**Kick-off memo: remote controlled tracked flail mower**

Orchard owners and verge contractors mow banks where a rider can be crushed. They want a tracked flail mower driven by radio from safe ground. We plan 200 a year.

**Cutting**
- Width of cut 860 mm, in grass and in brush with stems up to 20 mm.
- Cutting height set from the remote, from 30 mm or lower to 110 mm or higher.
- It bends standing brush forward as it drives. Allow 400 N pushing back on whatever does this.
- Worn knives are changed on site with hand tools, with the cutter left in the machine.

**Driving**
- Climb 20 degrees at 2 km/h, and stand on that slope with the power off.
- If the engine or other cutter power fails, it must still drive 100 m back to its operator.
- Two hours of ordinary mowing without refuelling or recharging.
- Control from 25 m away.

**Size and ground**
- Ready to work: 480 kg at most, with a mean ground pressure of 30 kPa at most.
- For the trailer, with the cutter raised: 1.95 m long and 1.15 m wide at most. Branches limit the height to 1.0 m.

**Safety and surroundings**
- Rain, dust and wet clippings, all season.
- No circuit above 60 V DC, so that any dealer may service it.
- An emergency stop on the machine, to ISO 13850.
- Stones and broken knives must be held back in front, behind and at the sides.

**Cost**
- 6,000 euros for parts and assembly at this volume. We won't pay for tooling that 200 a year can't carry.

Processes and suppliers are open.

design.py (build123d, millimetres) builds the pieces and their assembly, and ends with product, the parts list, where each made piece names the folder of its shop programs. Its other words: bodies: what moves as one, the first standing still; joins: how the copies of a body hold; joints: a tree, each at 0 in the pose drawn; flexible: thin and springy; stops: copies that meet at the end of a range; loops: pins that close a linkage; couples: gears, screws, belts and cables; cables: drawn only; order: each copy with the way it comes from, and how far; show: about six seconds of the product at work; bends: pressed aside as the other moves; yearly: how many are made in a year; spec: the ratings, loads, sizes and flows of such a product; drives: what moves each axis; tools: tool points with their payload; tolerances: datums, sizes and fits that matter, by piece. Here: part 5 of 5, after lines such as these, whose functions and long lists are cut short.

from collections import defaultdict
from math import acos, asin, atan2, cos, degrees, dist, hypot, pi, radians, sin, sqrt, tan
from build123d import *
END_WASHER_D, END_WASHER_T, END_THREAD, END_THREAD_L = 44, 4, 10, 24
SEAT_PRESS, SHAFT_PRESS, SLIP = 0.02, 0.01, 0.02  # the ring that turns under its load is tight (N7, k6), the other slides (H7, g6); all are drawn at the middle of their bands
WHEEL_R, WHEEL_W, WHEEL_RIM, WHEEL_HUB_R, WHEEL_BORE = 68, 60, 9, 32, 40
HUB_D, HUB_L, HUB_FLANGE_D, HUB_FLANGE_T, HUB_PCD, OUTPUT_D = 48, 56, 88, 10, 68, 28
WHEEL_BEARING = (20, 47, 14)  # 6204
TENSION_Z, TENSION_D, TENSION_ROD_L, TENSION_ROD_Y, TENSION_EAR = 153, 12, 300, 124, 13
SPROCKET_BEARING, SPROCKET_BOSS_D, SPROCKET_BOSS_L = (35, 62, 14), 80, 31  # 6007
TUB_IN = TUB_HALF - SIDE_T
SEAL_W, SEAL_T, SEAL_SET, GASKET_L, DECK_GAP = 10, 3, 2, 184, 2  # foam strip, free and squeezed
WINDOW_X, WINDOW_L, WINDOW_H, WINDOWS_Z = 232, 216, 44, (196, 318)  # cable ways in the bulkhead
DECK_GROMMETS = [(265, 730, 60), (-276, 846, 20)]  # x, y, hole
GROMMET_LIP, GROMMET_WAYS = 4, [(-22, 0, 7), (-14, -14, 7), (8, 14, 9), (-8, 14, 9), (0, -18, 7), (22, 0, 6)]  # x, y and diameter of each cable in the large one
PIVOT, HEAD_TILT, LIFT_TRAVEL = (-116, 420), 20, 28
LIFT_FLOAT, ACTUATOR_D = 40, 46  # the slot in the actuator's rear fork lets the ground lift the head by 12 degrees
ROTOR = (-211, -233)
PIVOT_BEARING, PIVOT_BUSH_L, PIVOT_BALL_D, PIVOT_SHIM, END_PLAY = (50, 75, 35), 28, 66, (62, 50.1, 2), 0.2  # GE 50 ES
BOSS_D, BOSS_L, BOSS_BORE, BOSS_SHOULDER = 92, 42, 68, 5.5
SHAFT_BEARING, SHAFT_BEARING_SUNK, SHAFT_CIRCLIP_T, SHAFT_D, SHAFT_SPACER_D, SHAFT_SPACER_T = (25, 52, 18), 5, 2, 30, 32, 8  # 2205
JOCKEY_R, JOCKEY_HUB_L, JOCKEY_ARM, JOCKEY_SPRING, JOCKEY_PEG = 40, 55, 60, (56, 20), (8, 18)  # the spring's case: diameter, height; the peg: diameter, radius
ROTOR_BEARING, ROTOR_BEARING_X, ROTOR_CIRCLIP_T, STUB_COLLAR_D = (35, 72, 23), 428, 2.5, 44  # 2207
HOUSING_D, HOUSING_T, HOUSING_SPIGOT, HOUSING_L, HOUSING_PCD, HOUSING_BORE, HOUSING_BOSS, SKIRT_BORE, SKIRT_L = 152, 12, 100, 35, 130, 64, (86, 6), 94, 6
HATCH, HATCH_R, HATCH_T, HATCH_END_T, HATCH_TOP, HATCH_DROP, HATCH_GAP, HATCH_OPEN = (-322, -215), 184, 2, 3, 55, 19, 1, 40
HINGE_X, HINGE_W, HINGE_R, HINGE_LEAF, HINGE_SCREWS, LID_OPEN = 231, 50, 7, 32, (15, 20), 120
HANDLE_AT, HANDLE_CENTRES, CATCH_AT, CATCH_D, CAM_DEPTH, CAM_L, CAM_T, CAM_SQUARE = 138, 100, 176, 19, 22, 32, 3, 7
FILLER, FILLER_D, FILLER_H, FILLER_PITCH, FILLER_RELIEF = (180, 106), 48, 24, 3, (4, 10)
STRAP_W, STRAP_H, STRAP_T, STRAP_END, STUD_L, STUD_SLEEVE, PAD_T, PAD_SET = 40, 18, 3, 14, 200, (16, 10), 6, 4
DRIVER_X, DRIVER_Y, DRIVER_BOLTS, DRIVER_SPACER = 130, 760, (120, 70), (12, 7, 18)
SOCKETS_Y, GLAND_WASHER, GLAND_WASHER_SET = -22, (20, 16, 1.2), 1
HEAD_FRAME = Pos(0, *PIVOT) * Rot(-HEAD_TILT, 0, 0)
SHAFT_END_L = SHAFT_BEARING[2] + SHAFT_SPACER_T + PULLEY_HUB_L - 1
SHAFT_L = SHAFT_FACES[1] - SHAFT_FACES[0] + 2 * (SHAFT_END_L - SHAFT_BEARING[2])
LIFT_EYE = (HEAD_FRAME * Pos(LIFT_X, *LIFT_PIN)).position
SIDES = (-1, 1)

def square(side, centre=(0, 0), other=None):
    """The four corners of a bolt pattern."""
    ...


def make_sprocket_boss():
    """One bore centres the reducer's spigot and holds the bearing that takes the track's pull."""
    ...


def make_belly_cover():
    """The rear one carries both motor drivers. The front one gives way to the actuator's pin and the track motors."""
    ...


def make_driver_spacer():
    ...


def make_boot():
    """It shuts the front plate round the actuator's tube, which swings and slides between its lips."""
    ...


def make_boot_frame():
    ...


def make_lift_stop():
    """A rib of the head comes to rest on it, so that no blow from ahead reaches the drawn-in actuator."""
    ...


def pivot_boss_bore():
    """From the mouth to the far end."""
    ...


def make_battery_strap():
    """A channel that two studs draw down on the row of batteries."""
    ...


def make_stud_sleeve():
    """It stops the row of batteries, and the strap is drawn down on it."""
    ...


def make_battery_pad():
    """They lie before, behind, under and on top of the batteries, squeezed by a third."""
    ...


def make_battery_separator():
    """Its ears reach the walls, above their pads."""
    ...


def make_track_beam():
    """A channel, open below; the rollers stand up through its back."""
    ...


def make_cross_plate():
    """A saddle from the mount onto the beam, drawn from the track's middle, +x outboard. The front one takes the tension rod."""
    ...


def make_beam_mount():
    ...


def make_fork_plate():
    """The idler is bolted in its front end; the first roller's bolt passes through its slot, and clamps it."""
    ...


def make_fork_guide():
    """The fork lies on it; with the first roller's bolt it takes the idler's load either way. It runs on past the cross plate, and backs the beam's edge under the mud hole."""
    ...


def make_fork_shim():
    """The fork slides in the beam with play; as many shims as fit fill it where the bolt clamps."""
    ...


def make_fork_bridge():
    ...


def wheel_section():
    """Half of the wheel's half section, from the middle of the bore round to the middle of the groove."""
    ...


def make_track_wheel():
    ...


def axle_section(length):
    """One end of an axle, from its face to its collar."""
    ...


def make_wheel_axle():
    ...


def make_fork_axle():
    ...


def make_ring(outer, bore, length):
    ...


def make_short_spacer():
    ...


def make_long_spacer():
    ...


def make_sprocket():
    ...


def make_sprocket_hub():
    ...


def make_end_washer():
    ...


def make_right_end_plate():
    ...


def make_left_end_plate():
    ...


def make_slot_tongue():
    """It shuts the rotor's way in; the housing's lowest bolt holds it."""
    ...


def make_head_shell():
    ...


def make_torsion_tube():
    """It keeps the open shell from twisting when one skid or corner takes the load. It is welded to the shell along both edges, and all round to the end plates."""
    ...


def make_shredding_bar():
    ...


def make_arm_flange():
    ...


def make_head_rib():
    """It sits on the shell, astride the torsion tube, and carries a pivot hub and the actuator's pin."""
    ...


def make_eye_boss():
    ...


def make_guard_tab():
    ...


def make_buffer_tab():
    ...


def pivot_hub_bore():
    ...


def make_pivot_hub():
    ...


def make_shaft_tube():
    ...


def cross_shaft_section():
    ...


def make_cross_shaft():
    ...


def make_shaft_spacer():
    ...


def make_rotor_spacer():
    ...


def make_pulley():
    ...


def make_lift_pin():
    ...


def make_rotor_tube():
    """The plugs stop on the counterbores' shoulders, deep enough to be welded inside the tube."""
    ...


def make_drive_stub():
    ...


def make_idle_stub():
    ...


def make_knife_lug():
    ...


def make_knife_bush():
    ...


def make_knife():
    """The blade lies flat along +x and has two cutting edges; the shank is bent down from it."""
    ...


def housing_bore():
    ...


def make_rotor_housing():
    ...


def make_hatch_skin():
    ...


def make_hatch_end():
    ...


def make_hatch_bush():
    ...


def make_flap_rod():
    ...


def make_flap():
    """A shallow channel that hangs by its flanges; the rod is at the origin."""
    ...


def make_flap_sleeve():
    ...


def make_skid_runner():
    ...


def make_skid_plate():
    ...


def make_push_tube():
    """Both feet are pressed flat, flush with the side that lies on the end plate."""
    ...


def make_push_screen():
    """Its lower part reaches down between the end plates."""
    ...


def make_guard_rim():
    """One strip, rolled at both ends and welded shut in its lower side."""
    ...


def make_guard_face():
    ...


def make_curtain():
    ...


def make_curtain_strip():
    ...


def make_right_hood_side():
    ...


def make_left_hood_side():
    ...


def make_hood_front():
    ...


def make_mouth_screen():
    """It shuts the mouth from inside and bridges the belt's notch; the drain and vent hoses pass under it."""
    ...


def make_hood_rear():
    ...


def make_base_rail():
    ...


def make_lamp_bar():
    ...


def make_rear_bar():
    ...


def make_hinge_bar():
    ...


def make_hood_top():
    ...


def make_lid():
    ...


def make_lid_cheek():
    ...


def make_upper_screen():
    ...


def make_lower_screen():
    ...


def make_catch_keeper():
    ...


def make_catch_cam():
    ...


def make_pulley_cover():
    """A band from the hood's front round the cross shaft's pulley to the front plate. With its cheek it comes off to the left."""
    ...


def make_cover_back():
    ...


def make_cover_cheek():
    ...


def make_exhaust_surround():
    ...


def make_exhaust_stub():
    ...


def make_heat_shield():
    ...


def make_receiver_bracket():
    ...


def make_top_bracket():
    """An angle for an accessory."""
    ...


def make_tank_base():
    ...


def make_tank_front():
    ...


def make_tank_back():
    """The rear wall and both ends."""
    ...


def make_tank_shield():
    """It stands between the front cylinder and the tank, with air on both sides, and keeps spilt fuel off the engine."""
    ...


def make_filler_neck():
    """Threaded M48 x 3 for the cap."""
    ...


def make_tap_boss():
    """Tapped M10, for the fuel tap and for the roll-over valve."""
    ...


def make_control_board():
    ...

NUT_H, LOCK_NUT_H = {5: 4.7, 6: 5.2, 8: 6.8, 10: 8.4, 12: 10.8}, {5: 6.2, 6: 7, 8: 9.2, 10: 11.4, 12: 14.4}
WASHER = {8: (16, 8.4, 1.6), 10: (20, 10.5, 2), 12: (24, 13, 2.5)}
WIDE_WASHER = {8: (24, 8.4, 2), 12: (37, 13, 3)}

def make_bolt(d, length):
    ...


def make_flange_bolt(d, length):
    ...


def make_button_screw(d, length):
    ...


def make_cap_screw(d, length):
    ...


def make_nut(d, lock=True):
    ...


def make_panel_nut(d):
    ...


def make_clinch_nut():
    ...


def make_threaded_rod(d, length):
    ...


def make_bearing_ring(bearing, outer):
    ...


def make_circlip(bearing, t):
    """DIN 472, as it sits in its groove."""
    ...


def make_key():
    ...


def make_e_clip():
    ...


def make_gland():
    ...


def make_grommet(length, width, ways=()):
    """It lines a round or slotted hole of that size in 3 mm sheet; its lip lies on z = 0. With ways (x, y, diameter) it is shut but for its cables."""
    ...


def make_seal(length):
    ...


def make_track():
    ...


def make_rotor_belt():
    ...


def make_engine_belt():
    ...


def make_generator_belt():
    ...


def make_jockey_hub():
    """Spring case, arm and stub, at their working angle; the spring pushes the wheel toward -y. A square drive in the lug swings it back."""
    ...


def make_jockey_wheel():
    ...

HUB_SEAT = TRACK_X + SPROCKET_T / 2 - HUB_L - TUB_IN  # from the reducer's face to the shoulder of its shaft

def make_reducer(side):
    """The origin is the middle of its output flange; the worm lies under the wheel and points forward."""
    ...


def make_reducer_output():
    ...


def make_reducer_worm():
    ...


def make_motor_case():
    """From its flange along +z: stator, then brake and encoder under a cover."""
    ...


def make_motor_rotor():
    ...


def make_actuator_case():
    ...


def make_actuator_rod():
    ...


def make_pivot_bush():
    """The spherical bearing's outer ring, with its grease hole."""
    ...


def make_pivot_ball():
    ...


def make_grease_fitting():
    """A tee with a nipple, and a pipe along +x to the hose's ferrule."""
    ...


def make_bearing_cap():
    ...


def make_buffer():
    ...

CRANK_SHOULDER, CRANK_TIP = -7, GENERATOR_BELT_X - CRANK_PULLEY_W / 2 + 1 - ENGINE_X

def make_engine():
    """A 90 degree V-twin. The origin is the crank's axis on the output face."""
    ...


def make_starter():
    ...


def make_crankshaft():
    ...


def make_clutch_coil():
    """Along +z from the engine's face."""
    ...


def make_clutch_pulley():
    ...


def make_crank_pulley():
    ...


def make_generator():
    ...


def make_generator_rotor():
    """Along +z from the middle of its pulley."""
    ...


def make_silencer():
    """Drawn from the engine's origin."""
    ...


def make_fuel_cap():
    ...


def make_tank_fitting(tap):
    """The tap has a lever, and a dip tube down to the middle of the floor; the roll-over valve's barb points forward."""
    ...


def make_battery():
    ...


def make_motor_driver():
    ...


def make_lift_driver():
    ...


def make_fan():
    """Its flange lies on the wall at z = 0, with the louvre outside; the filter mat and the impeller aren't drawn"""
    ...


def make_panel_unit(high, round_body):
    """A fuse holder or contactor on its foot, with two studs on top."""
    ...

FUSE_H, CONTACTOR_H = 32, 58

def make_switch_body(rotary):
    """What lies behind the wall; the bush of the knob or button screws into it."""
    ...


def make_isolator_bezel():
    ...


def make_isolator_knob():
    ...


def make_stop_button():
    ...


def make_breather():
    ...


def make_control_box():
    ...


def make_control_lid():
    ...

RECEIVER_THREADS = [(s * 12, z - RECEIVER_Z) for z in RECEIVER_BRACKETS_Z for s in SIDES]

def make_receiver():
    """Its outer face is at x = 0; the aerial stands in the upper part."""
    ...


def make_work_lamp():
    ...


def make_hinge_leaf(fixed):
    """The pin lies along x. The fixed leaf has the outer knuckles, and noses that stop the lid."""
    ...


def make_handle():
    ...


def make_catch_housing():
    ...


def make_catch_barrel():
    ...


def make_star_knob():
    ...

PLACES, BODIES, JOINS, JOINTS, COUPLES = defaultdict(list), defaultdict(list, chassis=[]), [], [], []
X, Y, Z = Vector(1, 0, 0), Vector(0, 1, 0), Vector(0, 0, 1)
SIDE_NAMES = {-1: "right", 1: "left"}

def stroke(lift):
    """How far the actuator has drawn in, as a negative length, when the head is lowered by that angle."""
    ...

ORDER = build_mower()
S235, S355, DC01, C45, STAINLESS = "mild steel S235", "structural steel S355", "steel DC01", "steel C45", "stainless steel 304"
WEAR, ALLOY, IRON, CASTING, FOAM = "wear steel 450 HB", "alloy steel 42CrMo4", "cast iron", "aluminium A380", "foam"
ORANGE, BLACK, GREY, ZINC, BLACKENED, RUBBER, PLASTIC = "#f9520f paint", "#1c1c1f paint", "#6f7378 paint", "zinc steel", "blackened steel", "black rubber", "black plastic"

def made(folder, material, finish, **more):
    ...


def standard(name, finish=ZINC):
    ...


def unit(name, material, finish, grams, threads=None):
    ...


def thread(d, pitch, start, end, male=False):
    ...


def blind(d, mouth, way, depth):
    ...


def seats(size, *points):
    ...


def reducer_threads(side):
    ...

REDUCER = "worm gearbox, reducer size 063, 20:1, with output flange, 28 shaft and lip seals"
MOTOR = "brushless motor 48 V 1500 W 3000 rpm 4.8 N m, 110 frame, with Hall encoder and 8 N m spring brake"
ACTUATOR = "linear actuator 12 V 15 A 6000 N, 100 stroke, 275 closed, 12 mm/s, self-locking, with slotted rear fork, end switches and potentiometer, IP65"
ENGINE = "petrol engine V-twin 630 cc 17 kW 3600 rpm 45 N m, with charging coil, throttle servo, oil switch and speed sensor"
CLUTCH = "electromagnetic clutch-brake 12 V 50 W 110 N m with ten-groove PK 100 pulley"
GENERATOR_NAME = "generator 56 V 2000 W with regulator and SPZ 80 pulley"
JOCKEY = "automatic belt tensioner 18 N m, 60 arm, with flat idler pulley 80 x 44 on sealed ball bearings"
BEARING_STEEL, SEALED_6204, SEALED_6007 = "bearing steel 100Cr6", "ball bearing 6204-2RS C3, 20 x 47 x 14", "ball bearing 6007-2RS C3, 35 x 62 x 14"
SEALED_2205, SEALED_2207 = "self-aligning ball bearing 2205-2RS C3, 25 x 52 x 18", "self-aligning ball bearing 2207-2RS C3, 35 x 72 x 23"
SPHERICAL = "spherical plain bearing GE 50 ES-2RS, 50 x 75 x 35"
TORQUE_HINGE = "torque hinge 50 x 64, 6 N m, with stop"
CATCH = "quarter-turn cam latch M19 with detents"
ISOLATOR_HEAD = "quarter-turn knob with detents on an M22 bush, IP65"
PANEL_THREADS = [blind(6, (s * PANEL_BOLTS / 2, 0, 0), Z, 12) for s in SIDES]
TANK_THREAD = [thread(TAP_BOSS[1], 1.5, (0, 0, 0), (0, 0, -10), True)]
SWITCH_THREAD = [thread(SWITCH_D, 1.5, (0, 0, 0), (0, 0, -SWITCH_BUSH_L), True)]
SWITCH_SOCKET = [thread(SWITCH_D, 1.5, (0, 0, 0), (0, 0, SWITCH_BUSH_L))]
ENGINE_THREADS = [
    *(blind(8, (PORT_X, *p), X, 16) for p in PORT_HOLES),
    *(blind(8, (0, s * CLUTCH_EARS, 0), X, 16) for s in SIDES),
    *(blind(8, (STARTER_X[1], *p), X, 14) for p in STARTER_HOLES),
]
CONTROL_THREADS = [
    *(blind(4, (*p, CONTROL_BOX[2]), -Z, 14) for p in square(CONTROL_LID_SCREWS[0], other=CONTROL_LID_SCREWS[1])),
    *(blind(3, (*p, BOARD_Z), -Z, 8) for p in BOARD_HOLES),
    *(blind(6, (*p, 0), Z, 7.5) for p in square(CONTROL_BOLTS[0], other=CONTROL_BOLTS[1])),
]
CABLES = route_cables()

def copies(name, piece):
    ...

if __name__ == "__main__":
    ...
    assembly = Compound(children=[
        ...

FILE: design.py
        *copies("Battery strap", make_battery_strap()),  # Battery strap
        *copies("Track beam", make_track_beam()),  # Track beam
        *copies("Cross plate", make_cross_plate()),  # Cross plate
        *copies("Beam mount", make_beam_mount()),  # Beam mount
        *copies("Fork plate", make_fork_plate()),  # Fork plate
        *copies("Fork bridge", make_fork_bridge()),  # Fork bridge
        *copies("Track wheel", make_track_wheel()),  # Track wheel
        *copies("Wheel axle", make_wheel_axle()),  # Wheel axle
        *copies("Short spacer", make_short_spacer()),  # Short spacer
        *copies("Long spacer", make_long_spacer()),  # Long spacer
        *copies("Sprocket", make_sprocket()),  # Sprocket
        *copies("Sprocket hub", make_sprocket_hub()),  # Sprocket hub
        *copies("End washer", make_end_washer()),  # End washer
        *copies("Right end plate", make_right_end_plate()),  # Right end plate
        *copies("Left end plate", make_left_end_plate()),  # Left end plate
        *copies("Head shell", make_head_shell()),  # Head shell
        *copies("Torsion tube", make_torsion_tube()),  # Torsion tube
        *copies("Shredding bar", make_shredding_bar()),  # Shredding bar
        *copies("Arm flange", make_arm_flange()),  # Arm flange
        *copies("Head rib", make_head_rib()),  # Head rib
        *copies("Eye boss", make_eye_boss()),  # Eye boss
        *copies("Guard tab", make_guard_tab()),  # Guard tab
        *copies("Buffer tab", make_buffer_tab()),  # Buffer tab
        *copies("Pivot hub", make_pivot_hub()),  # Pivot hub
        *copies("Shaft tube", make_shaft_tube()),  # Shaft tube
        *copies("Cross shaft", make_cross_shaft()),  # Cross shaft
        *copies("Shaft spacer", make_shaft_spacer()),  # Shaft spacer
        *copies("Rotor spacer", make_rotor_spacer()),  # Rotor spacer
        *copies("Pulley", make_pulley()),  # Pulley
        *copies("Lift pin", make_lift_pin()),  # Lift pin
        *copies("Rotor tube", make_rotor_tube()),  # Rotor tube
        *copies("Drive stub", make_drive_stub()),  # Drive stub
        *copies("Idle stub", make_idle_stub()),  # Idle stub
        *copies("Knife lug", make_knife_lug()),  # Knife lug
        *copies("Knife bush", make_knife_bush()),  # Knife bush
        *copies("Y-knife", make_knife()),  # Y-knife
        *copies("Rotor housing", make_rotor_housing()),  # Rotor housing
        *copies("Hatch skin", make_hatch_skin()),  # Hatch skin
        *copies("Hatch end", make_hatch_end()),  # Hatch end
        *copies("Hatch bush", make_hatch_bush()),  # Hatch bush
        *copies("Flap rod", make_flap_rod()),  # Flap rod
        *copies("Flap", make_flap()),  # Flap
        *copies("Skid runner", make_skid_runner()),  # Skid runner
        *copies("Skid plate", make_skid_plate()),  # Skid plate
        *copies("Push guard tube", make_push_tube()),  # Push guard tube
        *copies("Push guard screen", make_push_screen()),  # Push guard screen
        *copies("Belt guard rim", make_guard_rim()),  # Belt guard rim
        *copies("Belt guard face", make_guard_face()),  # Belt guard face
        *copies("Rear curtain", make_curtain()),  # Rear curtain
        *copies("Curtain strip", make_curtain_strip()),  # Curtain strip
        *copies("Right hood side", make_right_hood_side()),  # Right hood side
        *copies("Left hood side", make_left_hood_side()),  # Left hood side
        *copies("Hood front", make_hood_front()),  # Hood front
        *copies("Hood rear", make_hood_rear()),  # Hood rear
        *copies("Hood base rail", make_base_rail()),  # Hood base rail
        *copies("Lamp bar", make_lamp_bar()),  # Lamp bar
        *copies("Rear bar", make_rear_bar()),  # Rear bar
        *copies("Hinge bar", make_hinge_bar()),  # Hinge bar
        *copies("Hood top", make_hood_top()),  # Hood top
        *copies("Lid", make_lid()),  # Lid
        *copies("Lid cheek", make_lid_cheek()),  # Lid cheek
        *copies("Upper lid screen", make_upper_screen()),  # Upper lid screen
        *copies("Lower lid screen", make_lower_screen()),  # Lower lid screen
        *copies("Catch keeper", make_catch_keeper()),  # Catch keeper
        *copies("Catch cam", make_catch_cam()),  # Catch cam
        *copies("Pulley cover", make_pulley_cover()),  # Pulley cover
        *copies("Exhaust surround", make_exhaust_surround()),  # Exhaust surround
        *copies("Exhaust stub", make_exhaust_stub()),  # Exhaust stub
        *copies("Heat shield", make_heat_shield()),  # Heat shield
        *copies("Receiver bracket", make_receiver_bracket()),  # Receiver bracket
        *copies("Top bracket", make_top_bracket()),  # Top bracket
        *copies("Tank base", make_tank_base()),  # Tank base
        *copies("Tank front", make_tank_front()),  # Tank front
        *copies("Tank back", make_tank_back()),  # Tank back
        *copies("Filler neck", make_filler_neck()),  # Filler neck
        *copies("Tap boss", make_tap_boss()),  # Tap boss
        *copies("Battery pad", make_battery_pad()),  # Battery pad
        *copies("Battery separator", make_battery_separator()),  # Battery separator
        *copies("Belly cover", make_belly_cover()),  # Belly cover
        *copies("Fork guide", make_fork_guide()),  # Fork guide
        *copies("Fork axle", make_fork_axle()),  # Fork axle
        *copies("Flap sleeve", make_flap_sleeve()),  # Flap sleeve
        *copies("Sprocket boss", make_sprocket_boss()),  # Sprocket boss
        *copies("Lift stop", make_lift_stop()),  # Lift stop
        *copies("Actuator boot", make_boot()),  # Actuator boot
        *copies("Boot frame", make_boot_frame()),  # Boot frame
        *copies("Driver spacer", make_driver_spacer()),  # Driver spacer
        *copies("Stud sleeve", make_stud_sleeve()),  # Stud sleeve
        *copies("Fork shim", make_fork_shim()),  # Fork shim
        *copies("Slot tongue", make_slot_tongue()),  # Slot tongue
        *copies("Cover back", make_cover_back()),  # Cover back
        *copies("Cover cheek", make_cover_cheek()),  # Cover cheek
        *copies("Mouth screen", make_mouth_screen()),  # Mouth screen
        *copies("Tank shield", make_tank_shield()),  # Tank shield
        *copies("Control board", make_control_board()),  # Control board
        *copies("Rubber track", make_track()),  # Rubber track
        *copies("Right worm reducer", make_reducer(-1)),  # Right worm reducer
        *copies("Left worm reducer", make_reducer(1)),  # Left worm reducer
        *copies("Reducer output", make_reducer_output()),  # Reducer output
        *copies("Reducer worm", make_reducer_worm()),  # Reducer worm
        *copies("Track motor", make_motor_case()),  # Track motor
        *copies("Track motor rotor", make_motor_rotor()),  # Track motor rotor
        *copies("Lift actuator", make_actuator_case()),  # Lift actuator
        *copies("Lift actuator rod", make_actuator_rod()),  # Lift actuator rod
        *copies("Engine", make_engine()),  # Engine
        *copies("Starter motor", make_starter()),  # Starter motor
        *copies("Crankshaft", make_crankshaft()),  # Crankshaft
        *copies("Silencer", make_silencer()),  # Silencer
        *copies("Clutch coil", make_clutch_coil()),  # Clutch coil
        *copies("Clutch pulley", make_clutch_pulley()),  # Clutch pulley
        *copies("Crank pulley", make_crank_pulley()),  # Crank pulley
        *copies("Generator", make_generator()),  # Generator
        *copies("Generator rotor", make_generator_rotor()),  # Generator rotor
        *copies("Rotor belt", make_rotor_belt()),  # Rotor belt
        *copies("Engine belt", make_engine_belt()),  # Engine belt
        *copies("Generator belt", make_generator_belt()),  # Generator belt
        *copies("Jockey hub", make_jockey_hub()),  # Jockey hub
        *copies("Jockey wheel", make_jockey_wheel()),  # Jockey wheel
        *copies("Pivot bush", make_pivot_bush()),  # Pivot bush
        *copies("Pivot ball", make_pivot_ball()),  # Pivot ball
        *copies("Pivot shims", make_ring(*PIVOT_SHIM)),  # Pivot shims
        *copies("Grease fitting", make_grease_fitting()),  # Grease fitting
        *copies("Wheel bearing inner ring", make_bearing_ring(WHEEL_BEARING, False)),  # Wheel bearing inner ring
        *copies("Wheel bearing outer ring", make_bearing_ring(WHEEL_BEARING, True)),  # Wheel bearing outer ring
        *copies("Shaft bearing inner ring", make_bearing_ring(SHAFT_BEARING, False)),  # Shaft bearing inner ring
        *copies("Shaft bearing outer ring", make_bearing_ring(SHAFT_BEARING, True)),  # Shaft bearing outer ring
        *copies("Rotor bearing inner ring", make_bearing_ring(ROTOR_BEARING, False)),  # Rotor bearing inner ring
        *copies("Rotor bearing outer ring", make_bearing_ring(ROTOR_BEARING, True)),  # Rotor bearing outer ring
        *copies("Sprocket bearing inner ring", make_bearing_ring(SPROCKET_BEARING, False)),  # Sprocket bearing inner ring
        *copies("Sprocket bearing outer ring", make_bearing_ring(SPROCKET_BEARING, True)),  # Sprocket bearing outer ring
        *copies("Shaft circlip", make_circlip(SHAFT_BEARING, SHAFT_CIRCLIP_T)),  # Shaft circlip
        *copies("Rotor circlip", make_circlip(ROTOR_BEARING, ROTOR_CIRCLIP_T)),  # Rotor circlip
        *copies("Bearing cap", make_bearing_cap()),  # Bearing cap
        *copies("Key", make_key()),  # Key
        *copies("Hatch buffer", make_buffer()),  # Hatch buffer
        *copies("Fuel cap", make_fuel_cap()),  # Fuel cap
        *copies("Fuel tap", make_tank_fitting(True)),  # Fuel tap
        *copies("Roll-over valve", make_tank_fitting(False)),  # Roll-over valve
        *copies("Traction battery", make_battery()),  # Traction battery
        *copies("Starter battery", make_battery()),  # Starter battery
        *copies("Motor driver", make_motor_driver()),  # Motor driver
        *copies("Lift driver", make_lift_driver()),  # Lift driver
        *copies("Filter fan", make_fan()),  # Filter fan
        *copies("Main fuse", make_panel_unit(FUSE_H, False)),  # Main fuse
        *copies("Contactor", make_panel_unit(CONTACTOR_H, True)),  # Contactor
        *copies("Control fuse", make_panel_unit(FUSE_H, False)),  # Control fuse
        *copies("Battery isolator", make_switch_body(True)),  # Battery isolator
        *copies("Isolator bezel", make_isolator_bezel()),  # Isolator bezel
        *copies("Isolator knob", make_isolator_knob()),  # Isolator knob
        *copies("Emergency stop button", make_stop_button()),  # Emergency stop button
        *copies("Stop contact block", make_switch_body(False)),  # Stop contact block
        *copies("Breather", make_breather()),  # Breather
        *copies("Panel nut M16", make_panel_nut(16)),  # Panel nut M16
        *copies("Control box", make_control_box()),  # Control box
        *copies("Control box lid", make_control_lid()),  # Control box lid
        *copies("Cable gland", make_gland()),  # Cable gland
        *copies("Gland washer", make_ring(*GLAND_WASHER)),  # Gland washer
        *copies("Edge trim", make_grommet(WINDOW_L, WINDOW_H)),  # Edge trim
        *copies("Deck grommet", make_grommet(DECK_GROMMETS[0][2], DECK_GROMMETS[0][2], GROMMET_WAYS)),  # Deck grommet
        *copies("Small grommet", make_grommet(DECK_GROMMETS[1][2], DECK_GROMMETS[1][2], [(0, 0, 6)])),  # Small grommet
        *copies("Deck seal", make_seal(2 * TUB_IN)),  # Deck seal
        *copies("Lid gasket", make_seal(GASKET_L)),  # Lid gasket
        *copies("Radio receiver", make_receiver()),  # Radio receiver
        *copies("Work lamp", make_work_lamp()),  # Work lamp
        *copies("Lid hinge", make_hinge_leaf(True)),  # Lid hinge
        *copies("Lid hinge leaf", make_hinge_leaf(False)),  # Lid hinge leaf
        *copies("Lid handle", make_handle()),  # Lid handle
        *copies("Catch housing", make_catch_housing()),  # Catch housing
        *copies("Catch barrel", make_catch_barrel()),  # Catch barrel
        *copies("Catch nut", make_panel_nut(CATCH_D)),  # Catch nut
        *copies("Star knob", make_star_knob()),  # Star knob
        *copies("Tension rod", make_threaded_rod(TENSION_D, TENSION_ROD_L)),  # Tension rod
        *copies("Battery stud, thread lock", make_threaded_rod(8, STUD_L)),  # Battery stud, thread lock
        *copies("Pin clip", make_e_clip()),  # Pin clip
        *copies("Clinch nut M6", make_clinch_nut()),  # Clinch nut M6
        *copies("Weld nut M8", make_nut(8, False)),  # Weld nut M8

        *copies("Weld nut M10", make_nut(10, False)),  # Weld nut M10
        *copies("Exhaust bolt", make_flange_bolt(8, 20)),  # Exhaust bolt
        *copies("Nut M12", make_nut(TENSION_D, False)),  # Nut M12
        *copies("Bolt M6x10, nylon patch", make_bolt(6, 10)),  # Bolt M6x10, nylon patch
        *copies("Bolt M6x12, nylon patch", make_bolt(6, 12)),  # Bolt M6x12, nylon patch
        *copies("Bolt M6x12, thread lock", make_bolt(6, 12)),  # Bolt M6x12, thread lock
        *copies("Bolt M6x16", make_bolt(6, 16)),  # Bolt M6x16
        *copies("Bolt M6x20", make_bolt(6, 20)),  # Bolt M6x20
        *copies("Bolt M6x30, thread lock", make_bolt(6, 30)),  # Bolt M6x30, thread lock
        *copies("Bolt M8x12, thread lock", make_bolt(8, 12)),  # Bolt M8x12, thread lock
        *copies("Bolt M8x14, thread lock", make_bolt(8, 14)),  # Bolt M8x14, thread lock
        *copies("Bolt M8x16, thread lock", make_bolt(8, 16)),  # Bolt M8x16, thread lock
        *copies("Bolt M8x20", make_bolt(8, 20)),  # Bolt M8x20
        *copies("Bolt M8x20, thread lock", make_bolt(8, 20)),  # Bolt M8x20, thread lock
        *copies("Bolt M8x25, thread lock", make_bolt(8, 25)),  # Bolt M8x25, thread lock
        *copies("Bolt M10x16, thread lock", make_bolt(10, 16)),  # Bolt M10x16, thread lock
        *copies("Bolt M10x20, thread lock", make_bolt(10, 20)),  # Bolt M10x20, thread lock
        *copies("End bolt M10x25, thread lock", make_bolt(10, 25)),  # End bolt M10x25, thread lock
        *copies("Bolt M10x30", make_bolt(10, 30)),  # Bolt M10x30
        *copies("Bolt M10x30, thread lock", make_bolt(10, 30)),  # Bolt M10x30, thread lock
        *copies("Knife bolt M10x35", make_bolt(10, 35)),  # Knife bolt M10x35
        *copies("Axle bolt M12x25, thread lock", make_bolt(12, 25)),  # Axle bolt M12x25, thread lock
        *copies("Bolt M12x30", make_bolt(12, 30)),  # Bolt M12x30
        *copies("Board screw M3x8, nylon patch", make_button_screw(3, 8)),  # Board screw M3x8, nylon patch
        *copies("Box screw M4x20", make_button_screw(4, 20)),  # Box screw M4x20
        *copies("Screw M5x10, thread lock", make_button_screw(5, 10)),  # Screw M5x10, thread lock
        *copies("Screw M5x12", make_button_screw(5, 12)),  # Screw M5x12
        *copies("Screw M5x16", make_button_screw(5, 16)),  # Screw M5x16
        *copies("Screw M5x20", make_button_screw(5, 20)),  # Screw M5x20
        *copies("Screw M6x12, thread lock", make_button_screw(6, 12)),  # Screw M6x12, thread lock
        *copies("Screw M6x16", make_button_screw(6, 16)),  # Screw M6x16
        *copies("Motor screw M8x25, thread lock", make_cap_screw(8, 25)),  # Motor screw M8x25, thread lock
        *copies("Lock nut M5", make_nut(5)),  # Lock nut M5
        *copies("Lock nut M6", make_nut(6)),  # Lock nut M6
        *copies("Lock nut M8", make_nut(8)),  # Lock nut M8
        *copies("Lock nut M10", make_nut(10)),  # Lock nut M10
        *copies("Lock nut M12", make_nut(12)),  # Lock nut M12
        *copies("Washer M8", make_ring(*WASHER[8])),  # Washer M8
        *copies("Washer M10", make_ring(*WASHER[10])),  # Washer M10
        *copies("Washer M12", make_ring(*WASHER[12])),  # Washer M12
        *copies("Wide washer M8", make_ring(*WIDE_WASHER[8])),  # Wide washer M8
        *copies("Wide washer M12", make_ring(*WIDE_WASHER[12])),  # Wide washer M12
    ])

product = {
    "name": "Remote controlled tracked flail mower",
    "yearly": 200,
    "pieces": {
        "Side plate": made("side_plate", S355, BLACK),
        "Floor": made("floor", S235, BLACK),
        "Front plate": made("front_plate", S235, BLACK),
        "Bulkhead": made("bulkhead", S235, BLACK),
        "Battery box lid": made("box_lid", DC01, BLACK),
        "Deck tab": made("deck_tab", S235, BLACK),
        "Cross strut": made("cross_strut", S235, BLACK),
        "Cross tube": made("cross_tube", S355, BLACK),
        "Anchor lug": made("anchor_lug", S355, BLACK),
        "Pivot arm": made("pivot_arm", S355, BLACK),
        "Pivot boss": made("pivot_boss", S355, BLACK),
        "Deck": made("deck", S235, BLACK),
        "Engine bearer": made("engine_bearer", S235, BLACK),
        "Jockey plate": made("jockey_plate", S235, BLACK),
        "Battery strap": made("battery_strap", S235, BLACK),
        "Track beam": made("track_beam", S235, BLACK),
        "Cross plate": made("cross_plate", S355, BLACK),
        "Beam mount": made("beam_mount", S355, BLACK),
        "Fork plate": made("fork_plate", S355, BLACK),
        "Fork bridge": made("fork_bridge", S355, BLACK),
        "Track wheel": made("track_wheel", IRON, BLACK),
        "Wheel axle": made("wheel_axle", C45, ZINC),
        "Short spacer": made("short_spacer", S235, ZINC),
        "Long spacer": made("long_spacer", S235, ZINC),
        "Sprocket": made("sprocket", WEAR, BLACK),
        "Sprocket hub": made("sprocket_hub", C45, BLACK),
        "End washer": made("end_washer", S355, ZINC),
        "Right end plate": made("right_end_plate", S355, ORANGE),
        "Left end plate": made("left_end_plate", S355, ORANGE),
        "Head shell": made("head_shell", S235, ORANGE),
        "Torsion tube": made("torsion_tube", S355, ORANGE),
        "Shredding bar": made("shredding_bar", S355, ORANGE),
        "Arm flange": made("arm_flange", S235, ORANGE),
        "Head rib": made("head_rib", S355, ORANGE),
        "Eye boss": made("eye_boss", S235, ORANGE),
        "Guard tab": made("guard_tab", S235, ORANGE),
        "Buffer tab": made("buffer_tab", S235, ORANGE),
        "Pivot hub": made("pivot_hub", C45, ZINC),
        "Shaft tube": made("shaft_tube", S235, ZINC),
        "Cross shaft": made("cross_shaft", C45, BLACKENED),
        "Shaft spacer": made("shaft_spacer", S235, ZINC),
        "Rotor spacer": made("rotor_spacer", S235, ZINC),
        "Pulley": made("pulley", IRON, BLACKENED),
        "Lift pin": made("lift_pin", C45, ZINC),
        "Rotor tube": made("rotor_tube", S355, BLACK),
        "Drive stub": made("drive_stub", S355, BLACK),
        "Idle stub": made("idle_stub", S355, BLACK),
        "Knife lug": made("knife_lug", S355, BLACK),
        "Knife bush": made("knife_bush", ALLOY, BLACKENED),
        "Y-knife": made("knife", ALLOY, BLACKENED),
        "Rotor housing": made("rotor_housing", C45, ZINC),
        "Hatch skin": made("hatch_skin", S235, ORANGE),
        "Hatch end": made("hatch_end", S235, ORANGE),
        "Hatch bush": made("hatch_bush", STAINLESS, "stainless steel"),
        "Flap rod": made("flap_rod", S235, ZINC),
        "Flap": made("flap", S235, BLACK),
        "Skid runner": made("skid_runner", S235, ORANGE),
        "Skid plate": made("skid_plate", S235, ORANGE),
        "Push guard tube": made("push_tube", S355, ORANGE),
        "Push guard screen": made("push_screen", DC01, ORANGE),
        "Belt guard rim": made("guard_rim", DC01, BLACK),
        "Belt guard face": made("guard_face", DC01, BLACK),
        "Rear curtain": made("curtain", "rubber EPDM", RUBBER),
        "Curtain strip": made("curtain_strip", S235, ZINC),
        "Right hood side": made("right_hood_side", DC01, ORANGE),
        "Left hood side": made("left_hood_side", DC01, ORANGE),
        "Hood front": made("hood_front", DC01, ORANGE),
        "Hood rear": made("hood_rear", DC01, ORANGE),
        "Hood base rail": made("base_rail", DC01, ORANGE),
        "Lamp bar": made("lamp_bar", S235, ORANGE),
        "Rear bar": made("rear_bar", S235, ORANGE),
        "Hinge bar": made("hinge_bar", S235, ORANGE),
        "Hood top": made("hood_top", DC01, ORANGE),
        "Lid": made("lid", DC01, ORANGE),
        "Lid cheek": made("lid_cheek", DC01, ORANGE),
        "Upper lid screen": made("upper_screen", DC01, ORANGE),
        "Lower lid screen": made("lower_screen", DC01, ORANGE),
        "Catch keeper": made("catch_keeper", DC01, ORANGE),
        "Catch cam": made("catch_cam", S235, ZINC),
        "Pulley cover": made("pulley_cover", DC01, ORANGE),
        "Exhaust surround": made("exhaust_surround", STAINLESS, "stainless steel"),
        "Exhaust stub": made("exhaust_stub", STAINLESS, "stainless steel"),
        "Heat shield": made("heat_shield", DC01, ORANGE),
        "Receiver bracket": made("receiver_bracket", S235, ZINC),
        "Top bracket": made("top_bracket", DC01, "dark grey paint"),
        "Tank base": made("tank_base", S235, BLACK),
        "Tank front": made("tank_front", DC01, BLACK),
        "Tank back": made("tank_back", DC01, BLACK),
        "Filler neck": made("filler_neck", S235, BLACK, threads=[thread(FILLER_D, 3, (0, 0, FILLER_H), (0, 0, 10), True)]),
        "Tap boss": made("tap_boss", S235, BLACK),
        "Battery pad": made("battery_pad", FOAM, RUBBER),
        "Battery separator": made("battery_separator", "rubber EPDM", RUBBER),
        "Belly cover": made("belly_cover", S235, BLACK),
        "Fork guide": made("fork_guide", S355, BLACK),
        "Fork axle": made("fork_axle", C45, ZINC),
        "Flap sleeve": made("flap_sleeve", S235, ZINC),
        "Sprocket boss": made("sprocket_boss", S355, BLACK),
        "Lift stop": made("lift_stop", S355, BLACK),
        "Actuator boot": made("boot", "rubber EPDM", RUBBER),
        "Boot frame": made("boot_frame", S235, BLACK),
        "Driver spacer": made("driver_spacer", S235, ZINC),
        "Stud sleeve": made("stud_sleeve", S235, ZINC),
        "Fork shim": made("fork_shim", STAINLESS, "stainless steel"),
        "Slot tongue": made("slot_tongue", S355, ORANGE),
        "Cover back": made("cover_back", S235, ORANGE),
        "Cover cheek": made("cover_cheek", DC01, ORANGE),
        "Mouth screen": made("mouth_screen", DC01, BLACK),
        "Tank shield": made("tank_shield", DC01, BLACK),
        "Control board": made("control_board", "FR4", "green plastic"),
        "Rubber track": unit("rubber track 130 x 60 x 31, steel cords and drive links", "rubber NR", RUBBER, 8500),
        "Right worm reducer": unit(REDUCER, CASTING, GREY, 4200, reducer_threads(-1)),
        "Left worm reducer": unit(REDUCER, CASTING, GREY, 4200, reducer_threads(1)),
        "Reducer output": unit(REDUCER, C45, "steel", 2300, [blind(END_THREAD, (0, 0, HUB_SEAT + HUB_L - 1), -Z, END_THREAD_L)]),
        "Reducer worm": unit(REDUCER, C45, "steel", 700),
        "Track motor": unit(MOTOR, CASTING, BLACK, 5200),
        "Track motor rotor": unit(MOTOR, C45, "steel", 2300),
        "Lift actuator": unit(ACTUATOR, CASTING, "aluminium", 2900),
        "Lift actuator rod": unit(ACTUATOR, STAINLESS, "stainless steel", 700),
        "Engine": unit(ENGINE, CASTING, GREY, 30500, ENGINE_THREADS),
        "Starter motor": unit("starter motor 12 V 900 W with solenoid", S235, BLACK, 2500),
        "Crankshaft": unit(ENGINE, C45, "steel", 9000, [blind(END_THREAD, (CRANK_TIP, 0, 0), X, END_THREAD_L)]),
        "Silencer": unit("silencer with headers, gaskets and heat guard for the V-twin", S235, "blackened steel", 3200),
        "Clutch coil": unit(CLUTCH, S235, ZINC, 1700),
        "Clutch pulley": unit(CLUTCH, S235, ZINC, 3800),
        "Crank pulley": unit("V-pulley SPZ 100, one groove, 25.4 bore with keyway", IRON, BLACKENED, 900),
        "Generator": unit(GENERATOR_NAME, CASTING, "aluminium", 4000),
        "Generator rotor": unit(GENERATOR_NAME, C45, "steel", 2500),
        "Rotor belt": unit("ribbed belt 10 PK 1060", "rubber EPDM", RUBBER, 210),
        "Engine belt": unit("ribbed belt 10 PK 1380", "rubber EPDM", RUBBER, 275),
        "Generator belt": unit("V-belt SPZ 925", "rubber CR", RUBBER, 65),
        "Jockey hub": unit(JOCKEY, CASTING, "aluminium", 380, [blind(10, (JOCKEY_ARM, 0, 0), Z, JOCKEY_SPRING[1] - 2)]),
        "Jockey wheel": unit(JOCKEY, C45, ZINC, 560),
        "Pivot bush": unit(SPHERICAL, BEARING_STEEL, BLACKENED, 260),
        "Pivot ball": unit(SPHERICAL, BEARING_STEEL, BLACKENED, 300),
        "Pivot shims": unit("shim rings DIN 988, 50 x 62, packed to suit, 2 thick as drawn", DC01, "steel", 16),
        "Grease fitting": unit("grease tee M8 with nipple and hose end", C45, "stainless steel", 110, [thread(8, 1.25, (0, 0, 0), (0, 0, -7), True)]),
        "Wheel bearing inner ring": unit(SEALED_6204, BEARING_STEEL, "steel", 35),
        "Wheel bearing outer ring": unit(SEALED_6204, BEARING_STEEL, "steel", 71),
        "Shaft bearing inner ring": unit(SEALED_2205, BEARING_STEEL, "steel", 55),
        "Shaft bearing outer ring": unit(SEALED_2205, BEARING_STEEL, "steel", 105),
        "Sprocket bearing inner ring": unit(SEALED_6007, BEARING_STEEL, "steel", 55),
        "Sprocket bearing outer ring": unit(SEALED_6007, BEARING_STEEL, "steel", 105),
        "Rotor bearing inner ring": unit(SEALED_2207, BEARING_STEEL, "steel", 130),
        "Rotor bearing outer ring": unit(SEALED_2207, BEARING_STEEL, "steel", 270),
        "Shaft circlip": {**unit("circlip DIN 472, 52 x 2", "spring steel", BLACKENED, 8), "flexible": True},
        "Rotor circlip": {**unit("circlip DIN 472, 72 x 2.5", "spring steel", BLACKENED, 18), "flexible": True},
        "Bearing cap": unit("bearing end cap 72", "rubber NBR", RUBBER, 30),
        "Key": unit("parallel key DIN 6885 A 8 x 7 x 32", C45, "steel", 13),
        "Hatch buffer": unit("rubber buffer 23 x 12 with M6 stud", "rubber NR", RUBBER, 14, [thread(6, 1, (0, 0, 0), (0, 0, -14), True)]),
        "Fuel cap": unit("fuel cap M48 x 3, unvented, with NBR seal", "PA6", PLASTIC, 45, [thread(FILLER_D, 3, (0, 0, -13), (0, 0, 0))]),
        "Fuel tap": unit("fuel tap M10 with dip tube, strainer and sealing washer", "zinc", ZINC, 90, TANK_THREAD),
        "Roll-over valve": unit("tank vent and roll-over valve M10 with sealing washer", "zinc", ZINC, 35, TANK_THREAD),
        "Traction battery": unit("AGM lead battery 12 V 20 Ah", "ABS", PLASTIC, 6000),
        "Starter battery": unit("AGM lead starter battery 12 V 20 Ah", "ABS", PLASTIC, 6000),
        "Motor driver": unit("brushless motor driver 48 V 40 A, 100 A peak, with brake output, potted, with sealed terminal covers, IP67", CASTING, "aluminium", 800, [blind(6, (*p, 0), Z, 12) for p in square(DRIVER_BOLTS[0], other=DRIVER_BOLTS[1])]),
        "Lift driver": unit("reversing DC motor driver 12 V 20 A with current limit and enable input, potted, IP67", CASTING, "aluminium", 220, PANEL_THREADS),
        "Filter fan": unit("filter fan 12 V 4.8 W, 100 m3/h, with louvre and finger guard, IP54", "ABS V0", PLASTIC, 450),
        "Main fuse": unit("ANL fuse 100 A 80 V in its holder", "PA6-GF30", PLASTIC, 120, PANEL_THREADS),
        "Contactor": unit("DC contactor 48 V 200 A, coil 12 V 6 W", "PA6-GF30", PLASTIC, 400, PANEL_THREADS),
        "Control fuse": unit("fuse block 32 V with 30 A main fuse, switch terminals, ways of 15 A and 20 A, and return bar", "PA6-GF30", PLASTIC, 110, PANEL_THREADS),
        "Battery isolator": unit("battery isolator switch, two poles, 60 V 200 A", "PA6-GF30", PLASTIC, 200, SWITCH_SOCKET),
        "Isolator bezel": unit(ISOLATOR_HEAD, "PA6-GF30", PLASTIC, 25, SWITCH_THREAD),
        "Isolator knob": unit(ISOLATOR_HEAD, "PA6-GF30", PLASTIC, 15),
        "Emergency stop button": unit("emergency stop button 40 mm, latching, IP65, M22", "PA6-GF30", "red plastic", 35, SWITCH_THREAD),
        "Stop contact block": unit("switch block, two normally closed contacts 10 A", "PA6-GF30", PLASTIC, 40, SWITCH_SOCKET),
        "Breather": unit("breather plug M16 x 1.5", "brass C360", "brass", 45, [thread(16, 1.5, (0, 0, 0), (0, 0, -12), True)]),
        "Panel nut M16": unit("panel nut M16 x 1.5", "brass C360", "brass", 6, [thread(16, 1.5, (0, 0, 0), (0, 0, 5))]),
        "Control box": unit("enclosure 220 x 120 x 68 IP65, base with inserts", "ABS V0", "light grey plastic", 300, CONTROL_THREADS),
        "Control box lid": unit("enclosure 220 x 120 x 68 IP65, lid with seal", "ABS V0", "light grey plastic", 130),
        "Cable gland": standard("GLAND M16", PLASTIC),
        "Gland washer": unit("sealing washer NBR 16 x 20 x 1.2", "rubber NBR", RUBBER, 0.2),
        "Edge trim": unit("edge trim grommet for 3 mm sheet", "rubber EPDM", RUBBER, 25),
        "Deck grommet": unit("membrane grommet for a 60 hole, six cables", "rubber EPDM", RUBBER, 16),
        "Small grommet": unit("membrane grommet for a 20 hole", "rubber EPDM", RUBBER, 3),
        "Deck seal": unit("self-adhesive EPDM foam strip 10 x 3, 710 long", FOAM, RUBBER, 3),
        "Lid gasket": unit("self-adhesive EPDM foam strip 10 x 3, 184 long", FOAM, RUBBER, 1),
        "Radio receiver": unit("radio receiver 2.4 GHz 5 V with aerial in its radome, M6 inserts, IP65", "ASA", "#a9aeb4 plastic", 520, [blind(6, (0, *p), X, 12) for p in RECEIVER_THREADS]),
        "Work lamp": unit("LED work lamp 12 V 9 W, IP67", CASTING, "aluminium", 150, [blind(6, (0, 0, 0), Z, 12)]),
        "Lid hinge": unit(TORQUE_HINGE, "zinc", BLACK, 75),
        "Lid hinge leaf": unit(TORQUE_HINGE, "zinc", BLACK, 60),
        "Lid handle": unit("bridge handle, 100 centres, M6 inserts", "PA6-GF30", PLASTIC, 55, [blind(6, (s * HANDLE_CENTRES / 2, 0, 0), Z, 12) for s in SIDES]),
        "Catch housing": unit(CATCH, "zinc", BLACK, 55, [thread(CATCH_D, 1, (0, 0, 0), (0, 0, 1 - CAM_DEPTH), True)]),
        "Catch barrel": unit(CATCH, "zinc", "dark grey paint", 35, [blind(5, (0, 0, 0.2 - CAM_DEPTH - CAM_T), Z, 12)]),
        "Catch nut": unit("panel nut M19 x 1", S235, ZINC, 7, [thread(CATCH_D, 1, (0, 0, 0), (0, 0, 5))]),
        "Star knob": unit("star knob 36 with M6 x 10 stud, nylon patch", "PA6-GF30", PLASTIC, 18, [thread(6, 1, (0, 0, 0), (0, 0, -10), True)]),
        "Tension rod": standard(f"ROD M{TENSION_D}x{TENSION_ROD_L}"),
        "Battery stud, thread lock": standard(f"ROD M8x{STUD_L}"),
        "Pin clip": standard("DIN6799 9"),
        "Clinch nut M6": standard("CLINCH M6"),
        "Weld nut M8": unit("weld nut M8 DIN 929, unplated", S235, "steel", 5, [thread(8, 1.25, (0, 0, 0), (0, 0, NUT_H[8]))]),
        "Weld nut M10": unit("weld nut M10 DIN 929, unplated", S235, "steel", 10, [thread(10, 1.5, (0, 0, 0), (0, 0, NUT_H[10]))]),
        "Exhaust bolt": unit("serrated flange bolt DIN 6921, 8 x 20", C45, ZINC, 17, [thread(8, 1.25, (0, 0, 0), (0, 0, -20), True)]),
        "Nut M12": standard("ISO4032 M12"),
        "Bolt M6x10, nylon patch": standard("ISO4017 M6x10"),
        "Bolt M6x12, nylon patch": standard("ISO4017 M6x12"),
        "Bolt M6x12, thread lock": standard("ISO4017 M6x12"),
        "Bolt M6x16": standard("ISO4017 M6x16"),
        "Bolt M6x20": standard("ISO4017 M6x20"),
        "Bolt M6x30, thread lock": standard("ISO4017 M6x30"),
        "Bolt M8x12, thread lock": standard("ISO4017 M8x12"),
        "Bolt M8x14, thread lock": standard("ISO4017 M8x14"),
        "Bolt M8x16, thread lock": standard("ISO4017 M8x16"),
        "Bolt M8x20": standard("ISO4017 M8x20"),
        "Bolt M8x20, thread lock": standard("ISO4017 M8x20"),
        "Bolt M8x25, thread lock": standard("ISO4017 M8x25"),
        "Bolt M10x16, thread lock": standard("ISO4017 M10x16"),
        "Bolt M10x20, thread lock": standard("ISO4017 M10x20"),
        "End bolt M10x25, thread lock": standard("ISO4017 M10x25"),
        "Bolt M10x30": standard("ISO4017 M10x30"),
        "Bolt M10x30, thread lock": standard("ISO4017 M10x30"),
        "Knife bolt M10x35": standard("ISO4017 M10x35"),
        "Axle bolt M12x25, thread lock": standard("ISO4017 M12x25"),
        "Bolt M12x30": standard("ISO4017 M12x30"),
        "Board screw M3x8, nylon patch": standard("ISO7045 M3x8"),
        "Box screw M4x20": standard("ISO7045 M4x20"),
        "Screw M5x10, thread lock": standard("ISO7380 M5x10"),
        "Screw M5x12": standard("ISO7380 M5x12"),
        "Screw M5x16": standard("ISO7380 M5x16"),
        "Screw M5x20": standard("ISO7380 M5x20"),
        "Screw M6x12, thread lock": standard("ISO7380 M6x12"),
        "Screw M6x16": standard("ISO7380 M6x16"),
        "Motor screw M8x25, thread lock": standard("ISO4762 M8x25"),
        "Lock nut M5": standard("ISO7040 M5"),
        "Lock nut M6": standard("ISO7040 M6"),
        "Lock nut M8": standard("ISO7040 M8"),
        "Lock nut M10": standard("ISO7040 M10"),
        "Lock nut M12": standard("ISO7040 M12"),
        "Washer M8": standard("ISO7089 M8"),
        "Washer M10": standard("ISO7089 M10"),
        "Washer M12": standard("ISO7089 M12"),
        "Wide washer M8": unit("wide washer ISO 7093, 8 mm", S235, ZINC, 6),
        "Wide washer M12": unit("wide washer ISO 7093, 12 mm", S235, ZINC, 22),
    },
    "bodies": dict(BODIES),
    "joins": JOINS,
    "joints": JOINTS,
    "couples": COUPLES,
    "loops": [{"between": ["actuator rod", "head"], "at": list(LIFT_EYE), "axis": [1, 0, 0]}],
    "bends": [["Actuator boot-1", "Lift actuator-1"]],
    "stops": [
        {"joint": "actuator", "at": stroke(LIFT_TRAVEL), "between": ["Head rib-1", "Lift stop-1"]},
        *({"joint": "float", "at": at, "between": ["Lift actuator-1", "Lift pin-1"]} for at in (0, LIFT_FLOAT)),
        {"joint": "hatch", "at": 0, "between": ["Hatch end-1", "Hatch buffer-1"]},
        {"joint": "hatch", "at": HATCH_OPEN, "between": ["Hatch skin-1", "Push guard tube-1"]},
        {"joint": "lid", "at": 0, "between": ["Lid-1", "Hood front-1"]},
        {"joint": "lid", "at": LID_OPEN, "between": ["Lid hinge leaf-1", "Lid hinge-1"]},
    ],
    "drives": [
        *({"joint": f"{SIDE_NAMES[s]} sprocket", "by": [f"Track motor-{k + 1}", f"Track motor rotor-{k + 1}"], "rated": 76, "peak": 190, "speed": 900, "brake": True} for k, s in enumerate(SIDES)),
        {"joint": "actuator", "by": ["Lift actuator-1", "Lift actuator rod-1"], "rated": 6000, "peak": 6000, "speed": 12, "brake": True},
        {"joint": "crank", "by": ["Engine-1", "Crankshaft-1"], "rated": 45, "peak": 48, "speed": 21600},
    ],
    "tools": [{"on": "Rotor tube-1", "at": list((HEAD_FRAME * Pos(0, *ROTOR)).position), "payload_kg": 0}],
    "tolerances": {
        "Track wheel": seats("JS7", *((wheel_section()[1][0], s * (WHEEL_W - WHEEL_BEARING[2]) / 2) for s in SIDES)),
        "Pivot hub": seats("JS7", (pivot_hub_bore()[1][0], SHAFT_BEARING_SUNK + SHAFT_BEARING[2] / 2)),
        "Pivot boss": seats("JS7", (pivot_boss_bore()[1][0], BOSS_SHOULDER + 4)),
        "Sprocket boss": seats("JS7", ((SPROCKET_BEARING[1] + SLIP) / 2, SPROCKET_BOSS_L / 2)),
        "Rotor housing": seats("JS7", (housing_bore()[1][0], HOUSING_T)),
        "Cross shaft": seats("js6", *((cross_shaft_section()[1][0], s * (SHAFT_L / 2 - SHAFT_END_L + 5)) for s in SIDES)),
        **{name: seats("js6", (axle_section(0)[1][0], -WHEEL_W / 2 + 5), (axle_section(0)[1][0], WHEEL_W / 2 - 5)) for name in ("Wheel axle", "Fork axle")},
        **{name: seats("js6", ((ROTOR_BEARING[0] + SHAFT_PRESS) / 2, ROTOR_BEARING[2])) for name in ("Drive stub", "Idle stub")},
    },
    "order": ORDER,
    "cables": CABLES,
    "show": [
        {"move": {"actuator": stroke(24), "float": 0, "crank": 720}, "seconds": 1.5},
        {"move": {"crank": 3600, "right sprocket": 540, "left sprocket": 540}, "seconds": 3, "steady": True},
        {"move": {"actuator": 0, "float": 0, "crank": 4320, "right sprocket": 720, "left sprocket": 360}, "seconds": 1.5},
    ],
    "spec": {
        "size": [1015, 1746, 860], "grams": 400000, "volts": 48,
        "loads": [{"joint": "rotor", "newton_metres": 56}, {"joint": "right sprocket", "newton_metres": 190}, {"on": "Push guard tube-1", "newtons": 400, "way": [0, 1, 0]}],
    },
}
